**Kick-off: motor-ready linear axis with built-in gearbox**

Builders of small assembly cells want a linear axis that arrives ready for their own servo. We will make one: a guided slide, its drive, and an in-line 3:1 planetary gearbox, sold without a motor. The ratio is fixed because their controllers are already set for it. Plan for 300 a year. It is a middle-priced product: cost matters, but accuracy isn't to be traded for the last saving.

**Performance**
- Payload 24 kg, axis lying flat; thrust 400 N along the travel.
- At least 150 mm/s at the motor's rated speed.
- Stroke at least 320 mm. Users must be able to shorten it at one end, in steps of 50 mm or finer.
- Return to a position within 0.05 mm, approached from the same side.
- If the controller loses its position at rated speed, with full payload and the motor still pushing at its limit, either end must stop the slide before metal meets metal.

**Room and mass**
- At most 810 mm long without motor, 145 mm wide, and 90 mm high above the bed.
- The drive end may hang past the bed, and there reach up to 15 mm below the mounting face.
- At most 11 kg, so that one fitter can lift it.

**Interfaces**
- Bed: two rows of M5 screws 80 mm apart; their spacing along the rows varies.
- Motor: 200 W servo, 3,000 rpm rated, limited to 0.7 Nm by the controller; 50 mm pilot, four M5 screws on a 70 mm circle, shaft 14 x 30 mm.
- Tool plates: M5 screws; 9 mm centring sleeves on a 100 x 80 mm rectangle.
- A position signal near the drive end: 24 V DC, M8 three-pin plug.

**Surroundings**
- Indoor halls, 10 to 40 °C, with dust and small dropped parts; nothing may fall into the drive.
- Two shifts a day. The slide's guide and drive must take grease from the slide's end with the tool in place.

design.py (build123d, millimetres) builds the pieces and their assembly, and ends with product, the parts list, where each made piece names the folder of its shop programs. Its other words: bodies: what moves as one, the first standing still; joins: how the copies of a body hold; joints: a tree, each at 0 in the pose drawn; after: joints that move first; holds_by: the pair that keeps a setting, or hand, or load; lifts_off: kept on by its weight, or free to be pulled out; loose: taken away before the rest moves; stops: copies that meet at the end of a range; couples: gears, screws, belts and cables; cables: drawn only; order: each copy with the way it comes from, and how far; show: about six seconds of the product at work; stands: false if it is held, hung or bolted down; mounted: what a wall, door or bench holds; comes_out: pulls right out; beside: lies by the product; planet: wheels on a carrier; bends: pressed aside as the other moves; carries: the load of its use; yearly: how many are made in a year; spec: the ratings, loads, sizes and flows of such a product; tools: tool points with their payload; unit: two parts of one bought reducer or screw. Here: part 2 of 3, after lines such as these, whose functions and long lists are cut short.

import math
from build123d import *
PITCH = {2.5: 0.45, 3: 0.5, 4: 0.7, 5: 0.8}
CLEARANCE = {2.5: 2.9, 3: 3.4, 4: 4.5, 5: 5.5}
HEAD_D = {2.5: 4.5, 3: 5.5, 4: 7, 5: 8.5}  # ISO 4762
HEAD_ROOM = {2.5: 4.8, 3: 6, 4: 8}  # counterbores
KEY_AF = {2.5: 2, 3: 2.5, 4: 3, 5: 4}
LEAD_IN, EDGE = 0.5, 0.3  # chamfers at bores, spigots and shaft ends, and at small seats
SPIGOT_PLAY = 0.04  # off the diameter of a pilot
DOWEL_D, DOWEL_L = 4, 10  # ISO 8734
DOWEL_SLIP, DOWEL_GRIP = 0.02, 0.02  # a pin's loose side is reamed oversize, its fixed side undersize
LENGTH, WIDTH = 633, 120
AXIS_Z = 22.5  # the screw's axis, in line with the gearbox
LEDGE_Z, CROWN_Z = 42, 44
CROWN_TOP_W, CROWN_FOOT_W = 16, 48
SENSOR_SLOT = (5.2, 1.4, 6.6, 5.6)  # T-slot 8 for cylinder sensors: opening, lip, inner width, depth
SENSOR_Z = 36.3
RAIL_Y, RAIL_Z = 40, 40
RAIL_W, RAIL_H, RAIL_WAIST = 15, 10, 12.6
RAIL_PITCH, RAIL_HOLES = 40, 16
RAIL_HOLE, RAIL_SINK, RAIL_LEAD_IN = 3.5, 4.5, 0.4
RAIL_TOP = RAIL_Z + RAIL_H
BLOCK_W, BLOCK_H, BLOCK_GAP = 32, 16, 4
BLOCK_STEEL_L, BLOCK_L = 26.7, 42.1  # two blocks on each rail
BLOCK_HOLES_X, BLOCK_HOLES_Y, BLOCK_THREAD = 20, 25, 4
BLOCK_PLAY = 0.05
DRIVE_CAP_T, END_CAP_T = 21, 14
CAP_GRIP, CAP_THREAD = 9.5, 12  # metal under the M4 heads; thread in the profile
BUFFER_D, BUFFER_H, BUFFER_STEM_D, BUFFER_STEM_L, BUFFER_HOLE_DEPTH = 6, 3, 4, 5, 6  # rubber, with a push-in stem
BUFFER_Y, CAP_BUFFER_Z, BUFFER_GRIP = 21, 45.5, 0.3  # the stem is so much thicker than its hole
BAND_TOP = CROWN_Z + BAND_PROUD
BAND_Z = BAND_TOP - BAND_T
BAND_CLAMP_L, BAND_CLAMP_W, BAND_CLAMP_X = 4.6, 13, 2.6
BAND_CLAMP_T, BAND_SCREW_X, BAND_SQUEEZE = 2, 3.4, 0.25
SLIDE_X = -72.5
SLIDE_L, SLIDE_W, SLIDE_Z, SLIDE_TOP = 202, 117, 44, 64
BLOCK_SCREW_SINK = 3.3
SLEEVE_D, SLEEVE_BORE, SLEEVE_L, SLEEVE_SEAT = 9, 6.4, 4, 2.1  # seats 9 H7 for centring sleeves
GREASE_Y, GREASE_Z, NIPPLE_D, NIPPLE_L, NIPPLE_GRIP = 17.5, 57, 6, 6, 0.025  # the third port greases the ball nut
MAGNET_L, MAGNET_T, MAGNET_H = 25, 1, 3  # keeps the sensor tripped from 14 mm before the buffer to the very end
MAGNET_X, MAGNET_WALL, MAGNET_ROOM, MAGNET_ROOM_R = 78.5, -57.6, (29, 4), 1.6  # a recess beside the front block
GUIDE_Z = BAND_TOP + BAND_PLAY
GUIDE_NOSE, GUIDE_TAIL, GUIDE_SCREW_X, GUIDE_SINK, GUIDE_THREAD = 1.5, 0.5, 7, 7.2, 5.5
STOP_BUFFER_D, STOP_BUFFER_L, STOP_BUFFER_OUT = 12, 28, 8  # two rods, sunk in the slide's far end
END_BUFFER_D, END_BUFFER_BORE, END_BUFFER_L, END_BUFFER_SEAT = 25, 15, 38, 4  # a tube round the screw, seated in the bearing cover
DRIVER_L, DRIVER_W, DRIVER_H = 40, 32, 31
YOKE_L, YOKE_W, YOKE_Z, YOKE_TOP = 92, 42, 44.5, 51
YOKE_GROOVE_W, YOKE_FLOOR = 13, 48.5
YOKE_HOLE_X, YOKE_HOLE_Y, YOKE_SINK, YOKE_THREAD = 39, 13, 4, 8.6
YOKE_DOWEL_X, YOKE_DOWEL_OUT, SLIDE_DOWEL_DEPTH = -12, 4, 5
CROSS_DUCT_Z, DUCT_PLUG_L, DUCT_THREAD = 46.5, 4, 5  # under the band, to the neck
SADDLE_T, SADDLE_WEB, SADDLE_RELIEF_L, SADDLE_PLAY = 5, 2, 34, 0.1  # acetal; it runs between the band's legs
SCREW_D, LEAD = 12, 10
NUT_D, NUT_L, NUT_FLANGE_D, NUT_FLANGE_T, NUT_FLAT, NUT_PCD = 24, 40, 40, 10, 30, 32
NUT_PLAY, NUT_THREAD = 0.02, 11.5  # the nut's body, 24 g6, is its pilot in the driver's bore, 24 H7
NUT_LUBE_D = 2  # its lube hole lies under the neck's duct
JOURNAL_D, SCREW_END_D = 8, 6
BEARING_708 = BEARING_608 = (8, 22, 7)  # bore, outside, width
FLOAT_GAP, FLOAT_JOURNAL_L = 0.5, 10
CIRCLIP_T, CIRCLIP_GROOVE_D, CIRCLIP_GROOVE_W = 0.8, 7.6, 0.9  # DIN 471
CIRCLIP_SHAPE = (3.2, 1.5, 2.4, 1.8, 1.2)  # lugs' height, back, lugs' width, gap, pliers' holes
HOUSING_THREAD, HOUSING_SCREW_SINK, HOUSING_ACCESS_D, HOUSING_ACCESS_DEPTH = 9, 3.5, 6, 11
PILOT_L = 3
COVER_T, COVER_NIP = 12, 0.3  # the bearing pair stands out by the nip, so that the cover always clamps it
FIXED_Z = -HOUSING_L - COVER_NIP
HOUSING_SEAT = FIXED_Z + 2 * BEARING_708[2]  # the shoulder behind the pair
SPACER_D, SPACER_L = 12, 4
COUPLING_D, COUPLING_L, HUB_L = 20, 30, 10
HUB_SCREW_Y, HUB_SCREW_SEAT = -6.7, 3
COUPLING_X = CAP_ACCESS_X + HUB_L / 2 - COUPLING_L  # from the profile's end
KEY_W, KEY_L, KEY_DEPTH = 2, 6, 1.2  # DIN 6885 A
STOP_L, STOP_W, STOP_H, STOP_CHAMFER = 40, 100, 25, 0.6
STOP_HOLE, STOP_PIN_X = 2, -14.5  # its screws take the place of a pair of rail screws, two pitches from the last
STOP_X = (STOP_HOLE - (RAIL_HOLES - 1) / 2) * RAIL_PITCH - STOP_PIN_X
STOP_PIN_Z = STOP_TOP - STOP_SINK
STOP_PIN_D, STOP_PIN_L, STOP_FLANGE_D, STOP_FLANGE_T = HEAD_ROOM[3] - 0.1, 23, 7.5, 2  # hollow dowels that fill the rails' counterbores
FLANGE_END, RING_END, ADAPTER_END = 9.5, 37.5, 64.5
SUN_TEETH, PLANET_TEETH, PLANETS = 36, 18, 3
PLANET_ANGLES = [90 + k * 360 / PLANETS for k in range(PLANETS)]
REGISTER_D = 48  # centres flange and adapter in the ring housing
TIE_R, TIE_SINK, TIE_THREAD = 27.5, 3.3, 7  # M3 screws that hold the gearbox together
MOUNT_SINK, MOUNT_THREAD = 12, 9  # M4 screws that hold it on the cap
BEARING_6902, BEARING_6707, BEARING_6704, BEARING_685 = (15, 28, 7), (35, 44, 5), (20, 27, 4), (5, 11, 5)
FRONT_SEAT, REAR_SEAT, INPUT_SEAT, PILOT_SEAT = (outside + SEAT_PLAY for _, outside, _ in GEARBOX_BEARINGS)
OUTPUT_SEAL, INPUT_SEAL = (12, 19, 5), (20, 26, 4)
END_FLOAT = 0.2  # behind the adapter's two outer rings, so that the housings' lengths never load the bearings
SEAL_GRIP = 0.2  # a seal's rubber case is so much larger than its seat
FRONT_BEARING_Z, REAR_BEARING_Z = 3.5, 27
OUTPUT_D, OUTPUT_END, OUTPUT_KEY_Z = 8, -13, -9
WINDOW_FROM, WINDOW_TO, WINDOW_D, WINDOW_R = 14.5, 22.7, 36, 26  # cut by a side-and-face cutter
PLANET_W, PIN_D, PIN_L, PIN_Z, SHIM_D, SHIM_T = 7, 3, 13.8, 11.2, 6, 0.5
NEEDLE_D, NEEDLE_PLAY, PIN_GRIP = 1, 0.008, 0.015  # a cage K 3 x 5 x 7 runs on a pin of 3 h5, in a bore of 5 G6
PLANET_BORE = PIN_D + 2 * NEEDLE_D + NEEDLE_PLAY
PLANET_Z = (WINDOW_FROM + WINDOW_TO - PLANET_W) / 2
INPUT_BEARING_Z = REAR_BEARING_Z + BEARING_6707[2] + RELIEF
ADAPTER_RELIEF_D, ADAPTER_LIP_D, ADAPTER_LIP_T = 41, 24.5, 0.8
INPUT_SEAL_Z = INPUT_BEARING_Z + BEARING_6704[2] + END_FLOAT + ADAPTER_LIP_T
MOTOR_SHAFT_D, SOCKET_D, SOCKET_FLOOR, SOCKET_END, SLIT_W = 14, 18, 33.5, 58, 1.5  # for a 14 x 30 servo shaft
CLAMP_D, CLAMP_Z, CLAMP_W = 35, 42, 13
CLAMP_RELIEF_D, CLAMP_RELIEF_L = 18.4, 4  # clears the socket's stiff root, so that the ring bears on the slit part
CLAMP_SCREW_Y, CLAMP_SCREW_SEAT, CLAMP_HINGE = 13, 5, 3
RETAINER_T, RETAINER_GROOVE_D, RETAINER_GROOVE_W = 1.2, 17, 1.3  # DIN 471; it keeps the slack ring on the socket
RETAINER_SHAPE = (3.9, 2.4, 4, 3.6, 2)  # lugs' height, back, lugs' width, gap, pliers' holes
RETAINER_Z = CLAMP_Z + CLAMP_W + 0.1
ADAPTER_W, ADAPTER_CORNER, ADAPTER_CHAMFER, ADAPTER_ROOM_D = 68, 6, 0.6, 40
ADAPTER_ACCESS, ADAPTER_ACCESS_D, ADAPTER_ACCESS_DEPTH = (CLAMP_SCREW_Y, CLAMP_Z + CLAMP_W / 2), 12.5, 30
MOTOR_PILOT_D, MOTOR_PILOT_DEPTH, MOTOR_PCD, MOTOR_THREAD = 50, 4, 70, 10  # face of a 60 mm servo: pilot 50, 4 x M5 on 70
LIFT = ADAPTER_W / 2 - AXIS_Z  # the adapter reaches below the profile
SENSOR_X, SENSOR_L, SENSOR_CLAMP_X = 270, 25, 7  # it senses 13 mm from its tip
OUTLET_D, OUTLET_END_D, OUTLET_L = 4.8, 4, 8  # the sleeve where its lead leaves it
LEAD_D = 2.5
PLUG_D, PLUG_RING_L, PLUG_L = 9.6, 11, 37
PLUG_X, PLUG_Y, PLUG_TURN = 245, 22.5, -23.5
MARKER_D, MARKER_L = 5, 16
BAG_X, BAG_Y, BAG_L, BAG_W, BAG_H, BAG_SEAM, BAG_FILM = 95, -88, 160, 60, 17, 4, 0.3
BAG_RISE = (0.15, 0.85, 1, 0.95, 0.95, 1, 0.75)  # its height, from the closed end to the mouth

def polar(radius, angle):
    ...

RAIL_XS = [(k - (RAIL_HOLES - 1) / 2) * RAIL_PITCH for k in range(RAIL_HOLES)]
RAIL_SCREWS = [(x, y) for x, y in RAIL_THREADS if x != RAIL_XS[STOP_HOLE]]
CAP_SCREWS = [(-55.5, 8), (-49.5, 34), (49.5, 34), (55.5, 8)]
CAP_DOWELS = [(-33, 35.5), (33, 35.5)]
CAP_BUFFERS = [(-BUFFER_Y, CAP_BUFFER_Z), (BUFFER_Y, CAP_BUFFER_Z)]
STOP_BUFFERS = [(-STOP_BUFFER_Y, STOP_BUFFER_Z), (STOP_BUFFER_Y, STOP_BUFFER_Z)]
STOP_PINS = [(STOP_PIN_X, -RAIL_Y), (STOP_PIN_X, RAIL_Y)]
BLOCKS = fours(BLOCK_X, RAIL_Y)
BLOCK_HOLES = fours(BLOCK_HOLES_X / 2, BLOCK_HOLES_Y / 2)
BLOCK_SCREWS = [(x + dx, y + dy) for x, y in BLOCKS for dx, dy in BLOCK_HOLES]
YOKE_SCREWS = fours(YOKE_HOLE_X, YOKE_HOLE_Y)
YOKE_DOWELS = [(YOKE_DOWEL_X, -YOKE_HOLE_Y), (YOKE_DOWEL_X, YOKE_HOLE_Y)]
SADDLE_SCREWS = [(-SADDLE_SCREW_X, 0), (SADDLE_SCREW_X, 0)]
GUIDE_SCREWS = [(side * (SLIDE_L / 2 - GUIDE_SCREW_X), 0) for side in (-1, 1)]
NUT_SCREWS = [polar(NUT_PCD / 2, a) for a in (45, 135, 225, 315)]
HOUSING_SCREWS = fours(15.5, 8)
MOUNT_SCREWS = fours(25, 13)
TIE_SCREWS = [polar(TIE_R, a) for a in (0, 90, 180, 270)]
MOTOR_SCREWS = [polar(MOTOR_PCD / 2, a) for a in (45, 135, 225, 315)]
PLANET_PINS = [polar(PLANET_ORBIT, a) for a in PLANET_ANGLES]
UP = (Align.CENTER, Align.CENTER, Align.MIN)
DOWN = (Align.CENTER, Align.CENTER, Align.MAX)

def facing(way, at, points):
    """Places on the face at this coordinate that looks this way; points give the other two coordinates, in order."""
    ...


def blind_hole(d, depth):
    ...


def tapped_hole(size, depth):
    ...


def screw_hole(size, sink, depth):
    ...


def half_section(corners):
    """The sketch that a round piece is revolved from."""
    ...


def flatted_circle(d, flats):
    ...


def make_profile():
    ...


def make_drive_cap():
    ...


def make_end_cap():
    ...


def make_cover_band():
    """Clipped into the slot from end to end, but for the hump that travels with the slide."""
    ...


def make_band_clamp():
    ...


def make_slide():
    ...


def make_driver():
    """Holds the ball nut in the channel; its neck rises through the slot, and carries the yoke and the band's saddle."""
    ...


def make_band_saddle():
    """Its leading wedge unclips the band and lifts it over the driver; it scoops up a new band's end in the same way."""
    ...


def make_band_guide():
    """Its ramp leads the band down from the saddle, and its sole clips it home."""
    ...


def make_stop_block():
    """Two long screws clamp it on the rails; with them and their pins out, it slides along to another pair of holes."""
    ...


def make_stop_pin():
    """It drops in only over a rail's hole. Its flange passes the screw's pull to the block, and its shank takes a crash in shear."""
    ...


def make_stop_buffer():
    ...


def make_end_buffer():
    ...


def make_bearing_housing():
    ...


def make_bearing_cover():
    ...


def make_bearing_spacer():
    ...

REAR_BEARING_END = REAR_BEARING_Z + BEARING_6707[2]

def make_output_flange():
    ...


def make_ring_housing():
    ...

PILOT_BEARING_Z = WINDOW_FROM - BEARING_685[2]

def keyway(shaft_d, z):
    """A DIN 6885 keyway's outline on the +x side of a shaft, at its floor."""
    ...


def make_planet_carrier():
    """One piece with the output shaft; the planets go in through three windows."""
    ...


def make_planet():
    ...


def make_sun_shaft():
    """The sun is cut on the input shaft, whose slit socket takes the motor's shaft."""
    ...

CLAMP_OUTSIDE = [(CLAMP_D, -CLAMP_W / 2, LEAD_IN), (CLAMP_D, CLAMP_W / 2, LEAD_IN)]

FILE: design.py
CLAMP_INSIDE = [(SOCKET_D, CLAMP_W / 2, EDGE), (SOCKET_D, CLAMP_RELIEF_L - CLAMP_W / 2), (CLAMP_RELIEF_D, CLAMP_RELIEF_L - CLAMP_W / 2), (CLAMP_RELIEF_D, -CLAMP_W / 2)]


def make_clamp_ring():
    """Slit through on +x, and down to a hinge on -x."""
    with BuildPart() as ring:
        revolve(half_section(CLAMP_OUTSIDE + CLAMP_INSIDE), Axis.Z)
        with Locations((CLAMP_D / 2, 0), (-CLAMP_D / 2 - SOCKET_D / 2 - CLAMP_HINGE, 0)):
            Box(CLAMP_D, SLIT_W, CLAMP_W, mode=Mode.SUBTRACT)
        with facing("+Y", CLAMP_D / 2, [(CLAMP_SCREW_Y, 0)]):
            screw_hole(4, CLAMP_D / 2 - CLAMP_SCREW_SEAT, CLAMP_D / 2)
            blind_hole(4, CLAMP_D)
    return ring.part


ADAPTER_FLOOR = INPUT_SEAL_Z + INPUT_SEAL[2]
ADAPTER_INSIDE = [(0, REAR_BEARING_Z), (REAR_SEAT + 2 * LEAD_IN, REAR_BEARING_Z), (REAR_SEAT, REAR_BEARING_Z + LEAD_IN), (REAR_SEAT, REAR_BEARING_END + END_FLOAT),
                  (ADAPTER_RELIEF_D, REAR_BEARING_END + END_FLOAT), (ADAPTER_RELIEF_D, INPUT_BEARING_Z), (INPUT_SEAT, INPUT_BEARING_Z, EDGE), (INPUT_SEAT, INPUT_SEAL_Z - ADAPTER_LIP_T),
                  (ADAPTER_LIP_D, INPUT_SEAL_Z - ADAPTER_LIP_T), (ADAPTER_LIP_D, INPUT_SEAL_Z), (INPUT_SEAL[1], INPUT_SEAL_Z), (INPUT_SEAL[1], ADAPTER_FLOOR, EDGE),
                  (ADAPTER_ROOM_D, ADAPTER_FLOOR), (ADAPTER_ROOM_D, ADAPTER_END - MOTOR_PILOT_DEPTH), (MOTOR_PILOT_D, ADAPTER_END - MOTOR_PILOT_DEPTH),
                  (MOTOR_PILOT_D, ADAPTER_END - LEAD_IN), (MOTOR_PILOT_D + 2 * LEAD_IN, ADAPTER_END), (0, ADAPTER_END)]


def adapter_outline():
    with BuildSketch() as outline:
        Rectangle(ADAPTER_W, ADAPTER_W)
        chamfer(outline.vertices(), ADAPTER_CORNER)
    return outline.sketch


def make_motor_adapter():
    with BuildPart() as adapter:
        extrude(Pos(0, 0, RING_END) * adapter_outline(), amount=ADAPTER_END - RING_END, dir=(0, 0, 1))
        chamfer(adapter.faces().sort_by(Axis.Z)[-1].edges(), ADAPTER_CHAMFER)
        with Locations((0, 0, REAR_BEARING_Z)):
            Cylinder((REGISTER_D - SPIGOT_PLAY) / 2, RING_END - REAR_BEARING_Z, align=UP)
        chamfer(adapter.faces().sort_by(Axis.Z)[0].edges(), LEAD_IN)
        revolve(half_section(ADAPTER_INSIDE), Axis.Z, mode=Mode.SUBTRACT)
        with facing("+Z", ADAPTER_END, MOTOR_SCREWS):
            tapped_hole(5, MOTOR_THREAD)
        with facing("+Z", ADAPTER_END, MOUNT_SCREWS):
            screw_hole(4, MOUNT_SINK, ADAPTER_END - RING_END)
        with facing("-Z", RING_END, TIE_SCREWS):
            tapped_hole(3, TIE_THREAD)
        with facing("+Y", ADAPTER_W / 2, [ADAPTER_ACCESS]):
            blind_hole(ADAPTER_ACCESS_D, ADAPTER_ACCESS_DEPTH)  # key hole over the clamp ring's screw
    return adapter.part


SLEEVE_OUTSIDE = [(SLEEVE_D - DOWEL_SLIP, 0, EDGE), (SLEEVE_D - DOWEL_SLIP, SLEEVE_L, EDGE)]
SLEEVE_INSIDE = [(SLEEVE_BORE, SLEEVE_L), (SLEEVE_BORE, 0)]


def make_centring_sleeve():
    """Locates a tool on the slide; it comes loose with the axis."""
    with BuildPart() as sleeve:
        revolve(half_section(SLEEVE_OUTSIDE + SLEEVE_INSIDE), Axis.Z)
    return sleeve.part


# ================================================================ bought: guides
def rail_section(play=0):
    w, waist, h = RAIL_W / 2 + play, RAIL_WAIST / 2 + play, RAIL_H
    with BuildSketch(Plane.YZ) as section:
        with BuildLine():
            Polyline((0, 0), (w, 0), (w, h * 0.45), (waist, h * 0.58), (waist, h * 0.68), (w, h * 0.8), (w, h * 0.95 + play), (w - h * 0.05, h + play), (0, h + play), close=True)
        make_face()
        mirror(about=Plane.YZ)
    return section.sketch


def make_rail():
    with BuildPart() as rail:
        extrude(rail_section(), amount=LENGTH / 2 - 0.5, both=True)
        chamfer([edge for end in rail.faces().filter_by(Axis.X) for edge in end.edges()], RAIL_LEAD_IN)
        with Locations(*[(x, 0, RAIL_H) for x in RAIL_XS]):
            CounterBoreHole(RAIL_HOLE / 2, HEAD_ROOM[3] / 2, RAIL_SINK)
    return rail.part


def make_guide_block():
    with BuildPart() as block:
        with Locations((0, 0, BLOCK_GAP)):
            Box(BLOCK_STEEL_L, BLOCK_W, BLOCK_H - BLOCK_GAP, align=UP)
        chamfer(block.edges().filter_by(Axis.X).group_by(Axis.Z)[-1], 0.3)
        extrude(rail_section(BLOCK_PLAY), amount=BLOCK_L, both=True, mode=Mode.SUBTRACT)
        with facing("+Z", BLOCK_H, BLOCK_HOLES):
            blind_hole(3, BLOCK_THREAD)
    return block.part


BLOCK_FITTINGS = [(-11.5, 8), (11.5, 8), (0, 13)]  # the end seal's two screws and the grease port, (y, z)


def make_block_end_caps():
    """They turn the balls round, and carry the end seals."""
    with BuildPart() as caps:
        with Locations((BLOCK_STEEL_L / 2, 0, BLOCK_GAP)):
            Box((BLOCK_L - BLOCK_STEEL_L) / 2, BLOCK_W - 1, BLOCK_H - BLOCK_GAP - 0.5, align=(Align.MIN, Align.CENTER, Align.MIN))
        extrude(rail_section(2 * BLOCK_PLAY), amount=BLOCK_L, both=True, mode=Mode.SUBTRACT)
        with facing("+X", BLOCK_L / 2, BLOCK_FITTINGS):
            blind_hole(2, 4)
        mirror(about=Plane.YZ)
    return caps.part


def make_block_fittings():
    fitting = revolve(half_section([(0, -4), (2, -4), (2, 0), (3.4, 0), (3.4, 1.2, 0.4), (1.2, 1.2), (1.2, 0.4), (0, 0.4)]), Axis.Z)
    with BuildPart() as fittings:
        for way, x in (("-X", -BLOCK_L / 2), ("+X", BLOCK_L / 2)):
            with facing(way, x, BLOCK_FITTINGS):
                add(fitting)
    return fittings.part


# ================================================================ bought: ball screw, along z from the drive cap's inner face
SCREW_FAR_SHOULDER = -LENGTH - FLOAT_GAP
LOCK_NUT_Z = HOUSING_SEAT + SPACER_L
LOCK_THREAD = (LOCK_NUT_Z - 1, COUPLING_X - 1)  # M8 x 1
CIRCLIP_Z = SCREW_FAR_SHOULDER - BEARING_608[2]


def make_ball_screw():
    far_end, near_end, groove = SCREW_FAR_SHOULDER - FLOAT_JOURNAL_L, COUPLING_X + HUB_L, CIRCLIP_Z - CIRCLIP_GROOVE_W
    with BuildPart() as screw:
        revolve(half_section([
            (0, far_end), (JOURNAL_D, far_end, LEAD_IN), (JOURNAL_D, groove), (CIRCLIP_GROOVE_D, groove), (CIRCLIP_GROOVE_D, CIRCLIP_Z), (JOURNAL_D, CIRCLIP_Z),
            (JOURNAL_D, SCREW_FAR_SHOULDER), (SCREW_D, SCREW_FAR_SHOULDER, 0.3), (SCREW_D, FIXED_Z, 0.3), (JOURNAL_D, FIXED_Z),
            (JOURNAL_D, LOCK_THREAD[1], LEAD_IN), (SCREW_END_D, LOCK_THREAD[1]), (SCREW_END_D, near_end, LEAD_IN), (0, near_end)]), Axis.Z)
        extrude(keyway(SCREW_END_D, COUPLING_X + HUB_L / 2), amount=KEY_W, dir=(1, 0, 0), mode=Mode.SUBTRACT)
    return screw.part


def make_ball_nut():
    """The flange's seating face lies on z = 0."""
    with BuildPart() as nut:
        extrude(flatted_circle(NUT_FLANGE_D, NUT_FLAT), amount=NUT_FLANGE_T, dir=(0, 0, -1))
        with Locations(*NUT_SCREWS, (-NUT_PCD / 2, 0), (NUT_PCD / 2, 0)):
            Hole(CLEARANCE[4] / 2)
        Cylinder((NUT_D - NUT_PLAY) / 2, NUT_L - NUT_FLANGE_T, align=UP)
        chamfer(nut.faces().sort_by(Axis.Z)[-1].edges(), 0.8)
        Hole(SCREW_D / 2)
        with Locations((0, 0, -NUT_FLANGE_T), (0, 0, NUT_L - NUT_FLANGE_T)):
            Cylinder((SCREW_D + NUT_D) / 4, 2, mode=Mode.SUBTRACT)  # the wipers' seats
        with facing("+Y", NUT_D / 2, [(0, DRIVER_L / 2)]):
            blind_hole(NUT_LUBE_D, NUT_D / 2)
    return nut.part


# ================================================================ bought: jaw coupling, along z from its first hub's outer face
def sectors(inner, outer, middles):
    with BuildSketch() as shape:
        for middle in middles:
            with BuildLine():
                ThreePointArc(*[polar(outer, middle + a) for a in (-22.5, 0, 22.5)])
                ThreePointArc(*[polar(inner, middle + a) for a in (-22.5, 0, 22.5)])
                for a in (-22.5, 22.5):
                    Line(polar(inner, middle + a), polar(outer, middle + a))
            make_face()
    return shape.sketch


def coupling_hub(bore, start, jaws_from, jaw_angles):
    with BuildPart() as hub:
        with Locations((0, 0, start)):
            Cylinder(COUPLING_D / 2, HUB_L, align=UP)
            Cylinder(bore / 2, HUB_L, align=UP, mode=Mode.SUBTRACT)
            Box(COUPLING_D, 1, HUB_L, align=(Align.MAX, Align.CENTER, Align.MIN), mode=Mode.SUBTRACT)
            Box(bore / 2 + 1, KEY_W, HUB_L, align=(Align.MIN, Align.CENTER, Align.MIN), mode=Mode.SUBTRACT)
        extrude(Pos(0, 0, jaws_from) * sectors(COUPLING_D / 4, COUPLING_D / 2 - 0.1, jaw_angles), amount=HUB_L - 0.5, dir=(0, 0, 1))
        with facing("+Y", COUPLING_D / 2, [(HUB_SCREW_Y, start + HUB_L / 2)]):
            screw_hole(2.5, COUPLING_D / 2 - HUB_SCREW_SEAT, COUPLING_D / 2)
            blind_hole(2.5, COUPLING_D)
    return hub.part


def make_screw_hub():
    return coupling_hub(SCREW_END_D, 0, HUB_L, (45, 225))


def make_gearbox_hub():
    return coupling_hub(OUTPUT_D, COUPLING_L - HUB_L, HUB_L + 0.5, (135, 315))


def make_coupling_spider():
    with BuildPart() as spider:
        with BuildSketch(Plane.XY.offset(HUB_L)):
            Circle(COUPLING_D / 4)
            add(sectors(COUPLING_D / 4, COUPLING_D / 2, (0, 90, 180, 270)))
            Circle(2, mode=Mode.SUBTRACT)
        extrude(amount=COUPLING_L - 2 * HUB_L)
    return spider.part


# ================================================================ bought: bearings, seals and fasteners
def make_inner_ring(bore, outside, width):
    land = bore + 0.32 * (outside - bore)
    with BuildPart() as ring:
        revolve(half_section([(bore, 0, 0.15), (land, 0), (land, width), (bore, width, 0.15)]), Axis.Z)
    return ring.part


def make_outer_ring(bore, outside, width):
    """With the balls and their shields, which lie 0.3 below the faces."""
    shield, land = bore + 0.32 * (outside - bore) + 0.1, outside - 0.3 * (outside - bore)
    with BuildPart() as ring:
        revolve(half_section([(shield, 0.3), (land, 0.3), (land, 0), (outside, 0, 0.15), (outside, width, 0.15), (land, width), (land, width - 0.3), (shield, width - 0.3)]), Axis.Z)
    return ring.part


def make_needle_cage():
    middle = (PIN_D + PLANET_BORE) / 4
    with BuildPart() as cage:
        Cylinder(middle + NEEDLE_D / 4, PLANET_W - 0.2)
        Hole(middle - NEEDLE_D / 4)
        with PolarLocations(middle, 8):
            Cylinder(NEEDLE_D / 2, PLANET_W - 1.6)
    return cage.part


def make_shaft_seal(bore, outside, width):
    """The air side lies on z = 0."""
    room = outside + SEAL_GRIP - bore
    outline = [(0.93, 0), (1, 0.1), (1, 0.9), (0.93, 1), (0.74, 1), (0.7, 0.28), (0.42, 0.28), (0.36, 0.5), (0.48, 0.62), (0.48, 0.85), (0.3, 0.95), (0, 0.72), (0.22, 0.28), (0.24, 0)]
    with BuildPart() as seal:
        revolve(half_section([(bore + a * room, b * width) for a, b in outline]), Axis.Z)
    return seal.part


def make_shim_ring():
    with BuildPart() as ring:
        Cylinder(SHIM_D / 2, SHIM_T, align=UP)
        Hole(PIN_D / 2 + 0.03)
    return ring.part


def make_cap_screw(size, length):
    with BuildPart() as screw:
        revolve(half_section([(0, -length), (size, -length, 0.12 * size), (size, 0), (HEAD_D[size], 0), (HEAD_D[size], size, 0.1 * size), (0, size)]), Axis.Z)
        with BuildSketch(Plane.XY.offset(size)):
            RegularPolygon(KEY_AF[size] / 2, 6, major_radius=False)
        extrude(amount=-0.55 * size, mode=Mode.SUBTRACT)
    return screw.part


def make_button_screw(size, length):
    with BuildPart() as screw:
        revolve(half_section([(0, -length), (size, -length, 0.12 * size), (size, 0), (1.88 * size, 0), (1.88 * size, 0.1 * size),
                              (1.5 * size, 0.38 * size), (0.8 * size, 0.56 * size), (0, 0.56 * size)]), Axis.Z)
        with BuildSketch(Plane.XY.offset(0.56 * size)):
            RegularPolygon(0.3 * size, 6, major_radius=False)
        extrude(amount=-0.4 * size, mode=Mode.SUBTRACT)
    return screw.part


def make_set_screw(size, length):
    with BuildPart() as screw:
        revolve(half_section([(0, -length), (size, -length, 0.12 * size), (size, 0), (0, 0)]), Axis.Z)
        with BuildSketch():
            RegularPolygon(size / 4, 6, major_radius=False)
        extrude(amount=-0.52 * size, mode=Mode.SUBTRACT)
    return screw.part


def make_lock_nut():
    with BuildPart() as nut:
        with BuildSketch():
            RegularPolygon(13 / 2, 6, major_radius=False)
        extrude(amount=9.2)
        revolve(half_section([(JOURNAL_D, 0), (13, 0), (15.2, 0.8), (15.2, 6), (13, 6.8), (12.2, 6.8), (12.2, 9.2, 0.9), (JOURNAL_D, 9.2)]), Axis.Z, mode=Mode.INTERSECT)
    return nut.part


def make_circlip(groove_d, thickness, lug, back, wide, gap, holes):
    inner, across = groove_d / 2, (gap + wide) / 2
    with BuildPart() as ring:
        with BuildSketch():
            with Locations((0, 0.2 * back)):
                Circle(inner + 0.8 * back)
            with Locations((-across, -0.6 * inner), (across, -0.6 * inner)):
                Rectangle(wide, inner + lug, align=(Align.CENTER, Align.MAX))
            Circle(inner + lug, mode=Mode.INTERSECT)
            Circle(inner, mode=Mode.SUBTRACT)
            Rectangle(gap, inner + 2 * lug, align=(Align.CENTER, Align.MAX), mode=Mode.SUBTRACT)
            with Locations((-across, -inner - lug / 2), (across, -inner - lug / 2)):
                Circle(holes / 2, mode=Mode.SUBTRACT)  # for the pliers
        extrude(amount=thickness)
    return ring.part


def make_dowel(d, length):
    with BuildPart() as pin:
        revolve(half_section([(0, 0), (d - 0.3, 0), (d, 0.5), (d, length, 0.2), (0, length)]), Axis.Z)
    return pin.part


def make_key():
    with BuildPart() as key:
        with BuildSketch():
            SlotOverall(KEY_L, KEY_W)
        extrude(amount=KEY_W)
        chamfer(key.faces().sort_by(Axis.Z)[0].edges() + key.faces().sort_by(Axis.Z)[-1].edges(), 0.2)
    return key.part


def make_magnet():
    with BuildPart() as magnet:
        Box(MAGNET_L, MAGNET_T, MAGNET_H, align=UP)
        chamfer(magnet.edges(), 0.15)
    return magnet.part


def make_buffer():
    stem = BUFFER_STEM_D + BUFFER_GRIP
    with BuildPart() as buffer:
        revolve(half_section([(0, -BUFFER_STEM_L), (stem, -BUFFER_STEM_L, LEAD_IN), (stem, 0), (BUFFER_D, 0), (BUFFER_D, BUFFER_H), (0, BUFFER_H)]), Axis.Z)
        fillet(buffer.faces().sort_by(Axis.Z)[-1].edges(), 1)
    return buffer.part


def make_grease_nipple():
    with BuildPart() as nipple:
        revolve(half_section([(0, -1.5), (1.5, -1.5), (3.5, 0), (NIPPLE_D + NIPPLE_GRIP, 0), (NIPPLE_D + NIPPLE_GRIP, -NIPPLE_L, EDGE),
                              (3, -NIPPLE_L), (3, -3), (0, -3)]), Axis.Z)
    return nipple.part


def make_slot_nut():
    with BuildPart() as nut:
        with BuildSketch(Plane.YZ.offset(-4)):
            with BuildLine():
                Polyline((0, -3.7), (2.7, -3.7), (4, -2.4), (4, 0), (2.4, 0), (2.4, 0.8), (0, 0.8), close=True)
            make_face()
            mirror(about=Plane.YZ)
        extrude(amount=11.5)
        with Locations((5.9, 0, -3.5)):
            Sphere(1)  # the sprung ball
        Hole(5 / 2)
    return nut.part


# ================================================================ bought: sensor with its lead and plug, and the bag
SENSOR_W, SENSOR_H, SENSOR_NOTCH = 5, SENSOR_SLOT[3], 2.8
CAM_D, CAM_FLATS, CAM_HEAD_D, CAM_PEG_D = 6.2, 4.8, 4.2, 2.4


def make_sensor():
    """It drops into the slot from the side, and its face lies on z = 0, flush with the profile."""
    with BuildPart() as sensor:
        Box(SENSOR_L, SENSOR_W, SENSOR_H, align=(Align.MIN, Align.CENTER, Align.MAX))
        with Locations((SENSOR_L - 2, 0, 0)):
            Box(2, SENSOR_W, 1, align=DOWN, mode=Mode.SUBTRACT)  # the lamp's window
        with Locations((SENSOR_CLAMP_X, 0, 0)):
            Box(CAM_D + 0.2, SENSOR_W, SENSOR_NOTCH, align=DOWN, mode=Mode.SUBTRACT)
            Hole(CAM_PEG_D / 2)
        with facing("+X", SENSOR_L, [(0, -SENSOR_H / 2)]):
            Cone(OUTLET_D / 2, OUTLET_END_D / 2, OUTLET_L, align=UP)
    return sensor.part


def make_sensor_clamp():
    """A quarter turn wedges its wings under the slot's lips, and presses the sensor on the slot's floor."""
    lip = SENSOR_SLOT[1]
    with BuildPart() as clamp:
        revolve(half_section([(0, 0), (CAM_HEAD_D, 0, 0.2), (CAM_HEAD_D, -lip), (CAM_D, -lip, EDGE), (CAM_D, -SENSOR_NOTCH), (CAM_PEG_D, -SENSOR_NOTCH), (CAM_PEG_D, -5, 0.2), (0, -5)]), Axis.Z)
        Box(CAM_FLATS, 2 * CAM_D, 3 * SENSOR_H, mode=Mode.INTERSECT)
        with BuildSketch():
            RegularPolygon(1.5 / 2, 6, major_radius=False)
        extrude(amount=-1.6, mode=Mode.SUBTRACT)
    return clamp.part


PLUG_COLLAR = [(6.5, 5), (5.9, 5), (5.9, 7.5), (6.5, 7.5)]  # keeps the ring on the body
PLUG_PINS = [polar(1.7, a) for a in (30, 150, 270)]


def make_plug_pins():
    with BuildPart() as pins:
        with Locations(*[(*at, 1.5) for at in PLUG_PINS]):
            Cylinder(0.5, 10, align=UP)
        with Locations(*[(*at, 8) for at in PLUG_PINS]):
            Cylinder(0.7, 2, align=UP)
    return pins.part


def make_plug_body():
    """M8, three pins, moulded on; the front lies on z = 0."""
    with BuildPart() as body:
        revolve(half_section([(0, 7), (5, 7), (5, 0.4), (6.5, 0.4), *PLUG_COLLAR, (6.5, PLUG_RING_L), (PLUG_D, PLUG_RING_L, 0.6), (PLUG_D, 25), (8, 27), (6, PLUG_L), (0, PLUG_L)]), Axis.Z)
        with Locations(*[(0, 0, z) for z in (29.5, 32, 34.5)]):  # the strain relief's ribs
            Cylinder(PLUG_D / 2, 0.8, mode=Mode.SUBTRACT)
            Cylinder(2.4, 0.8)
        with Locations((0, 0, PLUG_L)):
            blind_hole(LEAD_D, 10)
        add(make_plug_pins(), mode=Mode.SUBTRACT)
    return body.part


def make_plug_ring():
    with BuildPart() as ring:
        revolve(half_section([(6.5, 0), (8, 0, 0.3), (8, 5.5), (PLUG_D, 5.5, 0.3), (PLUG_D, PLUG_RING_L, 0.3), (6.5, PLUG_RING_L), *PLUG_COLLAR[::-1]]), Axis.Z)
        with Locations((0, 0, 5.5)):
            with PolarLocations(PLUG_D / 2, 18):
                Box(0.6, 0.6, PLUG_RING_L, align=UP, mode=Mode.SUBTRACT)
    return ring.part


def make_cable_marker():
    with BuildPart() as marker:
        Cylinder(MARKER_D / 2, MARKER_L, align=UP)
        Hole(LEAD_D / 2)
    return marker.part


def bag_body(inset):
    """Lofted along x through flat-bottomed arches."""
    w, start, end = BAG_W / 2 - BAG_SEAM, BAG_SEAM - BAG_L / 2 + inset, BAG_L / 2 + inset
    with BuildPart() as body:
        for k, share in enumerate(BAG_RISE):
            x, h = start + (end - start) * k / (len(BAG_RISE) - 1), share * BAG_H
            with BuildSketch(Plane.YZ.offset(x)):
                with BuildLine():
                    Line((inset - w, inset), (w - inset, inset))
                    Spline(*[(a * (w - inset), inset + b * (h - 2 * inset)) for a, b in ((1, 0), (0.8, 0.52), (0.45, 0.92), (0, 1), (-0.45, 0.92), (-0.8, 0.52), (-1, 0))])
                make_face()
        loft()
    return body.part


def make_hardware_bag():
    """Its mouth is at +x."""
    with BuildPart() as bag:
        with BuildSketch():
            RectangleRounded(BAG_L, BAG_W, 3)
        extrude(amount=2 * BAG_FILM)
        add(bag_body(0))
        add(bag_body(BAG_FILM), mode=Mode.SUBTRACT)
    return bag.part


# ================================================================ places in the product
def on_axis(x):
    """For round pieces: z along the screw, x across, y up."""
    return Plane((x, 0, LIFT + AXIS_Z), x_dir=(0, 1, 0), z_dir=(1, 0, 0)).location


BASE = Pos(0, 0, LIFT)
SLIDE = BASE * Pos(SLIDE_X, 0, 0)
STOP = BASE * Pos(STOP_X, 0, 0)
DRIVE_END = BASE * Pos(LENGTH / 2, 0, 0)
FAR_END = BASE * Pos(-LENGTH / 2, 0, 0) * Rot(0, 0, 180)
ENDS = (DRIVE_END, FAR_END)
SPINDLE = on_axis(LENGTH / 2)
GEARBOX = on_axis(LENGTH / 2 + DRIVE_CAP_T)
NUT = on_axis(SLIDE_X - DRIVER_L / 2)
COUPLING = SPINDLE * Pos(0, 0, COUPLING_X)
CLAMP = GEARBOX * Pos(0, 0, CLAMP_Z + CLAMP_W / 2)
SENSOR = BASE * Pos(SENSOR_X, -WIDTH / 2, SENSOR_Z) * Rot(90, 0, 0)
SENSOR_CLAMP = SENSOR * Pos(SENSOR_CLAMP_X, 0, 0)
BAG = Pos(BAG_X, BAG_Y, 0)
FLIP, ALONG_X, ALONG_Y = Rot(180, 0, 0), Rot(0, 90, 0), Rot(-90, 0, 0)
GUIDES = [SLIDE * Rot(0, 0, turn) * Pos(SLIDE_L / 2, 0, GUIDE_Z) for turn in (180, 0)]
END_BUFFER_Z = FIXED_Z - COVER_T + END_BUFFER_SEAT - END_BUFFER_L
FIXED_BEARINGS = [SPINDLE * Pos(0, 0, FIXED_Z + k * BEARING_708[2]) for k in (0, 1)]

CROWN_SLOPE = (CROWN_Z - LEDGE_Z) / ((CROWN_FOOT_W - CROWN_TOP_W) / 2)
PLUG_AT = Vector(PLUG_X, PLUG_Y, LIFT + CROWN_Z - CROWN_SLOPE * (PLUG_Y - CROWN_TOP_W / 2) + PLUG_D / 2 * math.hypot(1, CROWN_SLOPE))
PLUG_WAY = Vector(*polar(1, PLUG_TURN), -CROWN_SLOPE * polar(1, PLUG_TURN)[1]).normalized()
PLUG = Plane(PLUG_AT, z_dir=PLUG_WAY).location
BAG_SETS = [BAG * Pos(x, y, BAG_FILM + HEAD_D[5] / 2) * Rot(0, 0, turn) * Rot(90, 0, 0)
            for x, y, turn in ((-48, 2, 20), (-27, -3, 195), (-5, 5, 330), (17, -5, 160), (39, 4, 25), (60, -2, 170))]
BAG_SLEEVES = [(-30, 14), (-6, -13), (15, 13), (37, -13)]

if __name__ == "__main__":
    m3x8, m3x12, m3x20, m3x25, m3x40 = (make_cap_screw(3, length) for length in (8, 12, 20, 25, 40))
    m4x10, m4x12, m4x20, m4x60 = (make_cap_screw(4, length) for length in (10, 12, 20, 60))
    m25x8, m5x12, grub, button = make_cap_screw(2.5, 8), make_cap_screw(5, 12), make_set_screw(3, 4), make_button_screw(2.5, 8)
    rail, block, block_caps, block_fittings = make_rail(), make_guide_block(), make_block_end_caps(), make_block_fittings()
    dowel, buffer, key, band_clamp, guide, stop_pin = make_dowel(DOWEL_D, DOWEL_L), make_buffer(), make_key(), make_band_clamp(), make_band_guide(), make_stop_pin()
    planet, needles, shim, planet_pin = make_planet(), make_needle_cage(), make_shim_ring(), make_dowel(PIN_D, PIN_L)
    thrust_inner, thrust_outer = make_inner_ring(*BEARING_708), make_outer_ring(*BEARING_708)
    slot_nut, sleeve, stop_buffer = make_slot_nut(), make_centring_sleeve(), make_stop_buffer()
    assembly = Compound(children=[
        BASE * make_profile(),  # Profile-1
        *[BASE * Pos(0, y, RAIL_Z) * rail for y in (-RAIL_Y, RAIL_Y)],  # Rail
        *[BASE * Pos(x, y, RAIL_TOP - RAIL_SINK) * m3x12 for x, y in RAIL_SCREWS],  # Rail screw
        DRIVE_END * make_drive_cap(),  # Drive cap-1
        FAR_END * make_end_cap(),  # End cap-1
        *[end * Pos(CAP_GRIP, y, z) * ALONG_X * m4x20 for end in ENDS for y, z in CAP_SCREWS],  # Cap screw
        *[end * Pos(-DOWEL_L / 2, y, z) * ALONG_X * dowel for end in ENDS for y, z in CAP_DOWELS],  # Cap dowel
        *[end * Pos(0, y, z) * ALONG_X * FLIP * buffer for end in ENDS for y, z in CAP_BUFFERS],  # Cap buffer
        BASE * Pos(0, 0, BAND_Z) * make_cover_band(),  # Cover band-1
        *[end * Pos(BAND_CLAMP_X, 0, BAND_TOP - BAND_SQUEEZE) * band_clamp for end in ENDS],  # Band clamp
        *[end * Pos(BAND_SCREW_X, 0, BAND_TOP - BAND_SQUEEZE + BAND_CLAMP_T + 4) * grub for end in ENDS],  # Band screw

        SLIDE * make_slide(),  # Slide-1
        *[SLIDE * Pos(x, y, RAIL_Z) * block for x, y in BLOCKS],  # Guide block
        *[SLIDE * Pos(x, y, RAIL_Z) * block_caps for x, y in BLOCKS],  # Block end caps
        *[SLIDE * Pos(x, y, RAIL_Z) * block_fittings for x, y in BLOCKS],  # Block fittings
        *[SLIDE * Pos(x, y, SLIDE_TOP - BLOCK_SCREW_SINK) * m3x8 for x, y in BLOCK_SCREWS],  # Block screw
        *[place * guide for place in GUIDES],  # Band guide
        *[SLIDE * Pos(x, y, GUIDE_Z + GUIDE_SINK) * FLIP * m3x8 for x, y in GUIDE_SCREWS],  # Guide screw
        *[SLIDE * Pos(-SLIDE_L / 2 - STOP_BUFFER_OUT, y, z) * ALONG_X * stop_buffer for y, z in STOP_BUFFERS],  # Stop buffer
        SLIDE * Pos(SLIDE_L / 2, GREASE_Y, GREASE_Z) * ALONG_X * make_grease_nipple(),  # Grease nipple-1

        SLIDE * Pos(MAGNET_X, MAGNET_WALL + MAGNET_T / 2, SLIDE_Z) * make_magnet(),  # Magnet-1
        SLIDE * make_driver(),  # Driver-1
        *[SLIDE * Pos(x, y, YOKE_TOP + YOKE_DOWEL_OUT - DOWEL_L) * dowel for x, y in YOKE_DOWELS],  # Driver dowel
        *[SLIDE * Pos(x, y, YOKE_Z + YOKE_SINK) * FLIP * m4x10 for x, y in YOKE_SCREWS],  # Driver screw
        SLIDE * Pos(0, YOKE_W / 2, CROSS_DUCT_Z) * ALONG_Y * make_set_screw(2.5, DUCT_PLUG_L),  # Duct plug-1
        SLIDE * make_band_saddle(),  # Band saddle-1
        *[SLIDE * Pos(x, y, YOKE_FLOOR + SADDLE_WEB) * button for x, y in SADDLE_SCREWS],  # Saddle screw
        NUT * make_ball_nut(),  # Ball nut-1
        *[NUT * Pos(x, y, -NUT_FLANGE_T) * FLIP * m4x20 for x, y in NUT_SCREWS],  # Nut screw

        SPINDLE * make_ball_screw(),  # Ball screw-1
        SPINDLE * Pos(0, 0, CIRCLIP_Z) * make_inner_ring(*BEARING_608),  # Floating bearing inner ring-1
        SPINDLE * Pos(0, 0, CIRCLIP_Z) * make_outer_ring(*BEARING_608),  # Floating bearing outer ring-1
        SPINDLE * Pos(0, 0, CIRCLIP_Z - CIRCLIP_T) * make_circlip(CIRCLIP_GROOVE_D, CIRCLIP_T, *CIRCLIP_SHAPE),  # Circlip-1
        SPINDLE * make_bearing_housing(),  # Bearing housing-1
        *[SPINDLE * Pos(x, y, DRIVE_CAP_T - HOUSING_SCREW_SINK) * m3x25 for x, y in HOUSING_SCREWS],  # Housing screw
        *[place * thrust_inner for place in FIXED_BEARINGS],  # Fixed bearing inner ring
        *[place * thrust_outer for place in FIXED_BEARINGS],  # Fixed bearing outer ring
        SPINDLE * Pos(0, 0, FIXED_Z - COVER_T) * make_bearing_cover(),  # Bearing cover-1
        *[SPINDLE * Pos(x, y, FIXED_Z - COVER_T) * FLIP * m3x20 for x, y in HOUSING_SCREWS],  # Cover screw
        SPINDLE * Pos(0, 0, END_BUFFER_Z) * make_end_buffer(),  # End buffer-1
        SPINDLE * Pos(0, 0, HOUSING_SEAT) * make_bearing_spacer(),  # Bearing spacer-1
        SPINDLE * Pos(0, 0, LOCK_NUT_Z) * make_lock_nut(),  # Lock nut-1
        COUPLING * make_screw_hub(),  # Screw hub-1
        COUPLING * make_coupling_spider(),  # Coupling spider-1
        COUPLING * make_gearbox_hub(),  # Gearbox hub-1
        *[COUPLING * Pos(HUB_SCREW_Y, HUB_SCREW_SEAT, z) * ALONG_Y * m25x8 for z in (HUB_L / 2, COUPLING_L - HUB_L / 2)],  # Hub screw
        *[place * Pos(d / 2 - KEY_DEPTH, 0, z) * ALONG_X * key for place, d, z in ((COUPLING, SCREW_END_D, HUB_L / 2), (GEARBOX, OUTPUT_D, OUTPUT_KEY_Z))],  # Key

        GEARBOX * make_output_flange(),  # Output flange-1
        GEARBOX * Pos(0, 0, -PILOT_L) * make_shaft_seal(*OUTPUT_SEAL),  # Output seal-1
        GEARBOX * Pos(0, 0, FRONT_BEARING_Z) * make_inner_ring(*BEARING_6902),  # Front bearing inner ring-1
        GEARBOX * Pos(0, 0, FRONT_BEARING_Z) * make_outer_ring(*BEARING_6902),  # Front bearing outer ring-1
        GEARBOX * make_ring_housing(),  # Ring housing-1
        GEARBOX * make_planet_carrier(),  # Planet carrier-1
        *[GEARBOX * Pos(*at, PLANET_Z) * Rot(0, 0, a + 180 / PLANET_TEETH) * planet for at, a in zip(PLANET_PINS, PLANET_ANGLES)],  # Planet
        *[GEARBOX * Pos(*at, PLANET_Z + PLANET_W / 2) * needles for at in PLANET_PINS],  # Needle cage
        *[GEARBOX * Pos(*at, z) * shim for at in PLANET_PINS for z in (WINDOW_FROM, WINDOW_TO - SHIM_T)],  # Thrust washer
        *[GEARBOX * Pos(*at, PIN_Z + PIN_L) * FLIP * planet_pin for at in PLANET_PINS],  # Planet pin
        GEARBOX * Pos(0, 0, PILOT_BEARING_Z) * make_inner_ring(*BEARING_685),  # Pilot bearing inner ring-1
        GEARBOX * Pos(0, 0, PILOT_BEARING_Z) * make_outer_ring(*BEARING_685),  # Pilot bearing outer ring-1
        GEARBOX * make_sun_shaft(),  # Sun shaft-1
        GEARBOX * Pos(0, 0, REAR_BEARING_Z) * make_inner_ring(*BEARING_6707),  # Rear bearing inner ring-1
        GEARBOX * Pos(0, 0, REAR_BEARING_Z) * make_outer_ring(*BEARING_6707),  # Rear bearing outer ring-1
        GEARBOX * Pos(0, 0, INPUT_BEARING_Z) * make_inner_ring(*BEARING_6704),  # Input bearing inner ring-1
        GEARBOX * Pos(0, 0, INPUT_BEARING_Z) * make_outer_ring(*BEARING_6704),  # Input bearing outer ring-1
        GEARBOX * Pos(0, 0, ADAPTER_FLOOR) * FLIP * make_shaft_seal(*INPUT_SEAL),  # Input seal-1
        GEARBOX * make_motor_adapter(),  # Motor adapter-1
        CLAMP * make_clamp_ring(),  # Clamp ring-1
        CLAMP * Pos(CLAMP_SCREW_Y, CLAMP_SCREW_SEAT, 0) * ALONG_Y * m4x12,  # Clamp screw-1
        GEARBOX * Pos(0, 0, RETAINER_Z) * make_circlip(RETAINER_GROOVE_D, RETAINER_T, *RETAINER_SHAPE),  # Clamp circlip-1
        *[GEARBOX * Pos(x, y, TIE_SINK) * FLIP * m3x40 for x, y in TIE_SCREWS],  # Tie screw
        *[GEARBOX * Pos(x, y, ADAPTER_END - MOUNT_SINK) * m4x60 for x, y in MOUNT_SCREWS],  # Gearbox screw

        STOP * make_stop_block(),  # Stop block-1
        *[STOP * Pos(x, y, STOP_PIN_Z) * stop_pin for x, y in STOP_PINS],  # Stop pin
        *[STOP * Pos(x, y, STOP_PIN_Z + STOP_FLANGE_T) * m3x40 for x, y in STOP_PINS],  # Stop screw

        SENSOR * make_sensor(),  # Sensor-1
        SENSOR_CLAMP * make_sensor_clamp(),  # Sensor clamp-1
        PLUG * make_plug_body(),  # Plug body-1
        PLUG * make_plug_ring(),  # Plug ring-1
        PLUG * make_plug_pins(),  # Plug pins-1
        PLUG * Pos(0, 0, PLUG_L) * make_cable_marker(),  # Cable marker-1
        BAG * make_hardware_bag(),  # Hardware bag-1
        *[place * Pos(0, 0, -2) * slot_nut for place in BAG_SETS],  # Slot nut
        *[place * Pos(0, 0, 6) * m5x12 for place in BAG_SETS],  # Mounting screw
        *[BAG * Pos(x, y, BAG_FILM) * sleeve for x, y in BAG_SLEEVES],  # Centring sleeve
    ])


# ================================================================ product
def copies(name, last, first=1):
    return [f"{name}-{k}" for k in range(first, last + 1)]


def rings(bearing, k=1):
    return [f"{bearing} bearing inner ring-{k}", f"{bearing} bearing outer ring-{k}"]


def guide_block(k):
    return [f"Guide block-{k}", f"Block end caps-{k}", f"Block fittings-{k}"]


def made(name, material, finish, **more):
    return {name: {"folder": name.lower().replace(" ", "_"), "material": material, "finish": finish, **more}}


def bought(name, what, material, finish, grams, **more):
    return {name: {"bought": what, "material": material, "finish": finish, "grams": grams, **more}}


def bearing(name, what, grams):
    return bought(f"{name} bearing inner ring", what, "bearing steel", "ground steel", 0.3 * grams) | bought(f"{name} bearing outer ring", what, "bearing steel", "ground steel", 0.7 * grams)


def thread(male, d, pitch, start, end):
    return {"male": male, "d": d, "pitch": pitch, "from": list(start), "to": list(end)}


def hub_thread(z):
    return [thread(False, 2.5, PITCH[2.5], (HUB_SCREW_Y, -0.5, z), (HUB_SCREW_Y, -7, z))]


def put(names, way=None, travel=None, **more):
    step = {"put": [names] if isinstance(names, str) else names, **more}
    return step | {"from": list(way), "travel": travel} if way else step


def lead_point(x, y, z, *way):
    return ["frame", [x, y, z + LIFT], list(way)]


X, Z = (1, 0, 0), (0, 0, 1)
BACK, NEAR, FAR, BELOW = (-1, 0, 0), (0, -1, 0), (0, 1, 0), (0, 0, -1)
AXIS_AT = [LENGTH / 2, 0, LIFT + AXIS_Z]
# With its screws out and its pins drawn up the stop slides between end cap and slide. It is clamped every 40 mm, where its screws
# change places with two rail screws, and in the last holes gives the full stroke.
STOP_LAST, STOP_SCREW_TURNS, STOP_PIN_LIFT = -STOP_HOLE * RAIL_PITCH, 100, 5
SCREWS_OUT = {f"stop screw {k}": 360 * STOP_SCREW_TURNS for k in (1, 2)}
PINS_OUT = SCREWS_OUT | {f"stop pin {k}": STOP_PIN_LIFT for k in (1, 2)}
STOP_RANGE = [-LENGTH / 2 + BUFFER_H + STOP_L / 2 - STOP_X, SLIDE_X - SLIDE_L / 2 - STOP_BUFFER_OUT - STOP_L / 2 - STOP_X]
TRAVEL_RANGE = [STOP_LAST - STOP_RANGE[1], LENGTH / 2 + END_BUFFER_Z - DRIVER_L / 2 - SLIDE_X]  # each buffer gives 8 mm or more beyond it
PAYLOAD_KG, THRUST_N = 24, 400  # full thrust takes 0.35 N m at the input; 3,000 rpm there give 167 mm/s
# The user's controller limits the motor to 0.7 N m, so that a stall on a buffer stays near 1 kN.
ALUMINIUM, SILVER = "aluminium 6061-T6", "aluminium"
BALL_SCREW = "ball screw and nut 12 x 10, C7, thread 590 long, ends machined, lube hole in the nut's body, 4.9 kN"
GUIDE_BLOCK = "carriage for profile rail miniature 15, standard, 4.61 kN"
JAW_COUPLING = "jaw coupling 20 x 30, keyed clamp hubs 6 and 8, no backlash, 5 N m"
SENSOR_PLUG = "moulded plug M8 A, 3 pins, 60 V, 3 A"

product = {
    "name": "Twin-rail ball screw axis with planetary gearbox",
    "yearly": 300,
    "pieces": {
        **made("Profile", "aluminium 6063-T6", SILVER),
        **made("Drive cap", ALUMINIUM, SILVER),
        **made("End cap", ALUMINIUM, SILVER),
        **made("Slide", ALUMINIUM, SILVER),
        **made("Driver", ALUMINIUM, SILVER),
        **made("Band guide", "acetal (POM)", "black plastic"),
        **made("Band saddle", "acetal (POM)", "black plastic"),
        **made("Band clamp", "stainless steel 304", "stainless steel"),
        **made("Stop block", ALUMINIUM, SILVER),
        **made("Stop pin", "alloy steel 42CrMo4", "blackened steel"),
        **made("Stop buffer", "TPU", "black rubber"),
        **made("End buffer", "TPU", "black rubber"),
        **made("Bearing housing", ALUMINIUM, SILVER),
        **made("Bearing cover", "aluminium 7075-T6", SILVER),
        **made("Bearing spacer", "steel C45", "steel"),
        **made("Output flange", ALUMINIUM, SILVER),
        **made("Ring housing", "alloy steel 42CrMo4", "#1238b0 paint", inside="steel"),
        **made("Planet carrier", "alloy steel 42CrMo4", "steel"),
        **made("Planet", "case-hardening steel 16MnCr5", "steel"),
        **made("Sun shaft", "case-hardening steel 16MnCr5", "steel"),
        **made("Clamp ring", "steel C45", "steel"),
        **made("Motor adapter", ALUMINIUM, SILVER),
        **made("Centring sleeve", "stainless steel 303", "stainless steel"),
        **bought("Rail", "profile rail miniature 15, 632 long", "bearing steel", "#aaa496 steel", 670),
        **bought("Cover band", "clip-in cover strip for slot 8, 12 wide, TPU 90 Shore A, sold by the metre, 644 long", "TPU", "black rubber", 21, flexible=True),
        **bought("Guide block", GUIDE_BLOCK, "bearing steel", "ground steel", 52, threads=[thread(False, 3, PITCH[3], (*at, BLOCK_H), (*at, BLOCK_H - BLOCK_THREAD)) for at in BLOCK_HOLES]),
        **bought("Block end caps", GUIDE_BLOCK, "acetal (POM)", "black plastic", 6),
        **bought("Block fittings", GUIDE_BLOCK, "steel", "bright steel", 1),
        **bought("Ball screw", BALL_SCREW, "bearing steel", "bright steel", 510,
                 threads=[thread(True, SCREW_D, LEAD, (0, 0, SCREW_FAR_SHOULDER), (0, 0, FIXED_Z)), thread(True, JOURNAL_D, 1, (0, 0, LOCK_THREAD[1]), (0, 0, LOCK_THREAD[0]))]),
        **bought("Ball nut", BALL_SCREW, "bearing steel", "grey steel", 137, threads=[thread(False, SCREW_D, LEAD, (0, 0, -NUT_FLANGE_T), (0, 0, NUT_L - NUT_FLANGE_T))]),
        **bearing("Fixed", "angular contact ball bearing 708, 8 x 22 x 7, sealed, paired", 12),
        **bearing("Floating", "BEARING 608", 12),
        **bearing("Front", "BEARING 6902", 16),
        **bearing("Pilot", "BEARING 685", 2),
        **bearing("Rear", "thin section ball bearing 6707, 35 x 44 x 5", 15),
        **bearing("Input", "thin section ball bearing 6704, 20 x 27 x 4", 6),
        **bought("Needle cage", "needle roller bearing cage K 3 x 5 x 7", "bearing steel", "bright steel", 0.3),
        **bought("Thrust washer", "shim ring 3 x 6 x 0.5, steel, DIN 988", "steel strip, cold rolled", "steel", 0.08),
        **bought("Planet pin", "needle roller 3 x 13.8, G2, DIN 5402", "bearing steel, 60 HRC", "ground steel", 0.76),
        **bought("Cap dowel", "hardened dowel pin 4 m6 x 10, steel, ISO 8734", "hardened steel, 60 HRC", "ground steel", 1),
        **bought("Driver dowel", "hardened dowel pin 4 m6 x 10, steel, ISO 8734", "hardened steel, 60 HRC", "ground steel", 1),
        **bought("Output seal", "rotary shaft seal 12 x 19 x 5, type A, nbr", "rubber", "black rubber", 2),
        **bought("Input seal", "rotary shaft seal 20 x 26 x 4, type A, nbr", "rubber", "black rubber", 2),
        **bought("Screw hub", JAW_COUPLING, "aluminium", "aluminium", 8, threads=hub_thread(HUB_L / 2)),
        **bought("Gearbox hub", JAW_COUPLING, "aluminium", "aluminium", 8, threads=hub_thread(COUPLING_L - HUB_L / 2)),
        **bought("Coupling spider", JAW_COUPLING, "TPU", "red plastic", 2),
        **bought("Key", "parallel key DIN6885 A 2 x 2 x 6, steel C45", "steel C45", "steel", 0.17),
        **bought("Circlip", "shaft circlip DIN 471 8 x 0.8, groove 7.6 x 0.9", "spring steel", "blackened spring steel", 0.24, flexible=True),
        **bought("Clamp circlip", "shaft circlip DIN 471 18 x 1.2, groove 17 x 1.3", "spring steel", "blackened spring steel", 1.1, flexible=True),
        **bought("Cap buffer", "push-in rubber buffer 6 x 3, stem 4", "rubber NBR", "black rubber", 0.2),
        **bought("Grease nipple", "press-in funnel grease nipple 6 x 6, flush", "steel", "zinc steel", 1.1),
        **bought("Sensor", "magnetic proximity sensor (Hall) for T-slot 8, PNP, normally closed, 24 V, 100 mA, with lead", "PA6", "#14234a plastic", 3),
        **bought("Sensor clamp", "quarter-turn clip for sensors in T-slot 8", "stainless steel", "bright steel", 0.5),
        **bought("Magnet", "neodymium block magnet 25 x 3 x 1, N45, magnetised through its thickness", "NdFeB, nickel plated", "nickel", 0.56),
        **bought("Plug body", SENSOR_PLUG, "PA6", "black plastic", 3),
        **bought("Plug ring", SENSOR_PLUG, "brass, nickel plated", "nickel", 2.7),
        **bought("Plug pins", SENSOR_PLUG, "brass, gold plated", "gold", 0.24),
        **bought("Cable marker", "cable marker sleeve 5 x 16", "PVC", "white plastic", 0.3),
        **bought("Hardware bag", "polythene bag 160 x 60", "LDPE", "clear #8cf09a plastic", 5),
        **bought("Slot nut", "T-slot nut for profile, slot 5, M5, slide-in, with sprung ball, steel", "mild steel", "zinc steel", 2.2, threads=[thread(False, 5, PITCH[5], (0, 0, 0.8), (0, 0, -3.7))]),
        "Lock nut": {"bought": "ISO10511 M8x1"},
        "Rail screw": {"bought": "ISO4762 M3x12", "finish": "blackened steel"},
        "Cap screw": {"bought": "ISO4762 M4x20", "finish": "zinc steel"},
        "Band screw": {"bought": "ISO4026 M3x4", "finish": "zinc steel"},
        "Block screw": {"bought": "ISO4762 M3x8", "finish": "zinc steel"},
        "Guide screw": {"bought": "ISO4762 M3x8"},
        "Driver screw": {"bought": "ISO4762 M4x10"},
        "Nut screw": {"bought": "ISO4762 M4x20"},
        "Housing screw": {"bought": "ISO4762 M3x25"},
        "Cover screw": {"bought": "ISO4762 M3x20"},
        "Saddle screw": {"bought": "ISO7380 M2.5x8"},
        "Duct plug": {"bought": "ISO4026 M2.5x4"},
        "Stop screw": {"bought": "ISO4762 M3x40", "finish": "zinc steel"},
        "Hub screw": {"bought": "ISO4762 M2.5x8"},
        "Clamp screw": {"bought": "ISO4762 M4x12"},
        "Tie screw": {"bought": "ISO4762 M3x40"},
        "Gearbox screw": {"bought": "ISO4762 M4x60", "finish": "blackened steel"},
        "Mounting screw": {"bought": "ISO4762 M5x12", "finish": "zinc steel"},
    },
    "bodies": {
        "frame": ["Profile-1"],
        "slide": ["Slide-1", *copies("Guide block", 4), *copies("Block end caps", 4), *copies("Block fittings", 4), *copies("Block screw", 16), *copies("Band guide", 2),
                  *copies("Guide screw", 2), "Magnet-1", "Driver-1", *copies("Driver dowel", 2), *copies("Driver screw", 4), "Ball nut-1", *copies("Nut screw", 4),
                  *copies("Stop buffer", 2), "Grease nipple-1", "Duct plug-1", "Band saddle-1", *copies("Saddle screw", 2)],
        "spindle": ["Ball screw-1", "Floating bearing inner ring-1", "Circlip-1", *copies("Fixed bearing inner ring", 2), "Bearing spacer-1", "Lock nut-1",
                    "Screw hub-1", "Coupling spider-1", "Gearbox hub-1", *copies("Hub screw", 2), *copies("Key", 2), "Planet carrier-1", *copies("Planet pin", 3),
                    *copies("Thrust washer", 6), "Front bearing inner ring-1", "Rear bearing inner ring-1", "Pilot bearing outer ring-1"],
        **{f"planet {k}": [f"Planet-{k}", f"Needle cage-{k}"] for k in (1, 2, 3)},
        "input": ["Sun shaft-1", "Clamp ring-1", "Clamp screw-1", "Clamp circlip-1", "Pilot bearing inner ring-1", "Input bearing inner ring-1"],
        "stop": ["Stop block-1"],
        **{f"stop pin {k}": [f"Stop pin-{k}"] for k in (1, 2)},
        **{f"stop screw {k}": [f"Stop screw-{k}"] for k in (1, 2)},
        "plug": ["Plug body-1", "Plug ring-1", "Plug pins-1", "Cable marker-1"],
    },
    "joins": [
        *[[pin, "Profile-1", "press"] for pin in copies("Cap dowel", 4)],
        *[[pin, "Driver-1", "press"] for pin in copies("Driver dowel", 2)],
        *[[pin, "Planet carrier-1", "press"] for pin in copies("Planet pin", 3)],
        *[[pad, cap, "press"] for pad, cap in zip(copies("Cap buffer", 4), 2 * ["Drive cap-1"] + 2 * ["End cap-1"])],
        *[[rod, "Slide-1", "press"] for rod in copies("Stop buffer", 2)],
        ["End buffer-1", "Bearing cover-1", "press"], ["Grease nipple-1", "Slide-1", "press"],
        ["Magnet-1", "Slide-1", "glue"], ["Sensor clamp-1", "Profile-1", "clamp"],
        ["Screw hub-1", "Ball screw-1", "clamp"], ["Gearbox hub-1", "Planet carrier-1", "clamp"], ["Clamp ring-1", "Sun shaft-1", "clamp"],
        ["Output seal-1", "Output flange-1", "press"], ["Input seal-1", "Motor adapter-1", "press"],
        ["Front bearing inner ring-1", "Planet carrier-1", "press"], ["Rear bearing inner ring-1", "Planet carrier-1", "press"],
        ["Input bearing inner ring-1", "Sun shaft-1", "press"], ["Pilot bearing inner ring-1", "Sun shaft-1", "press"],
    ],
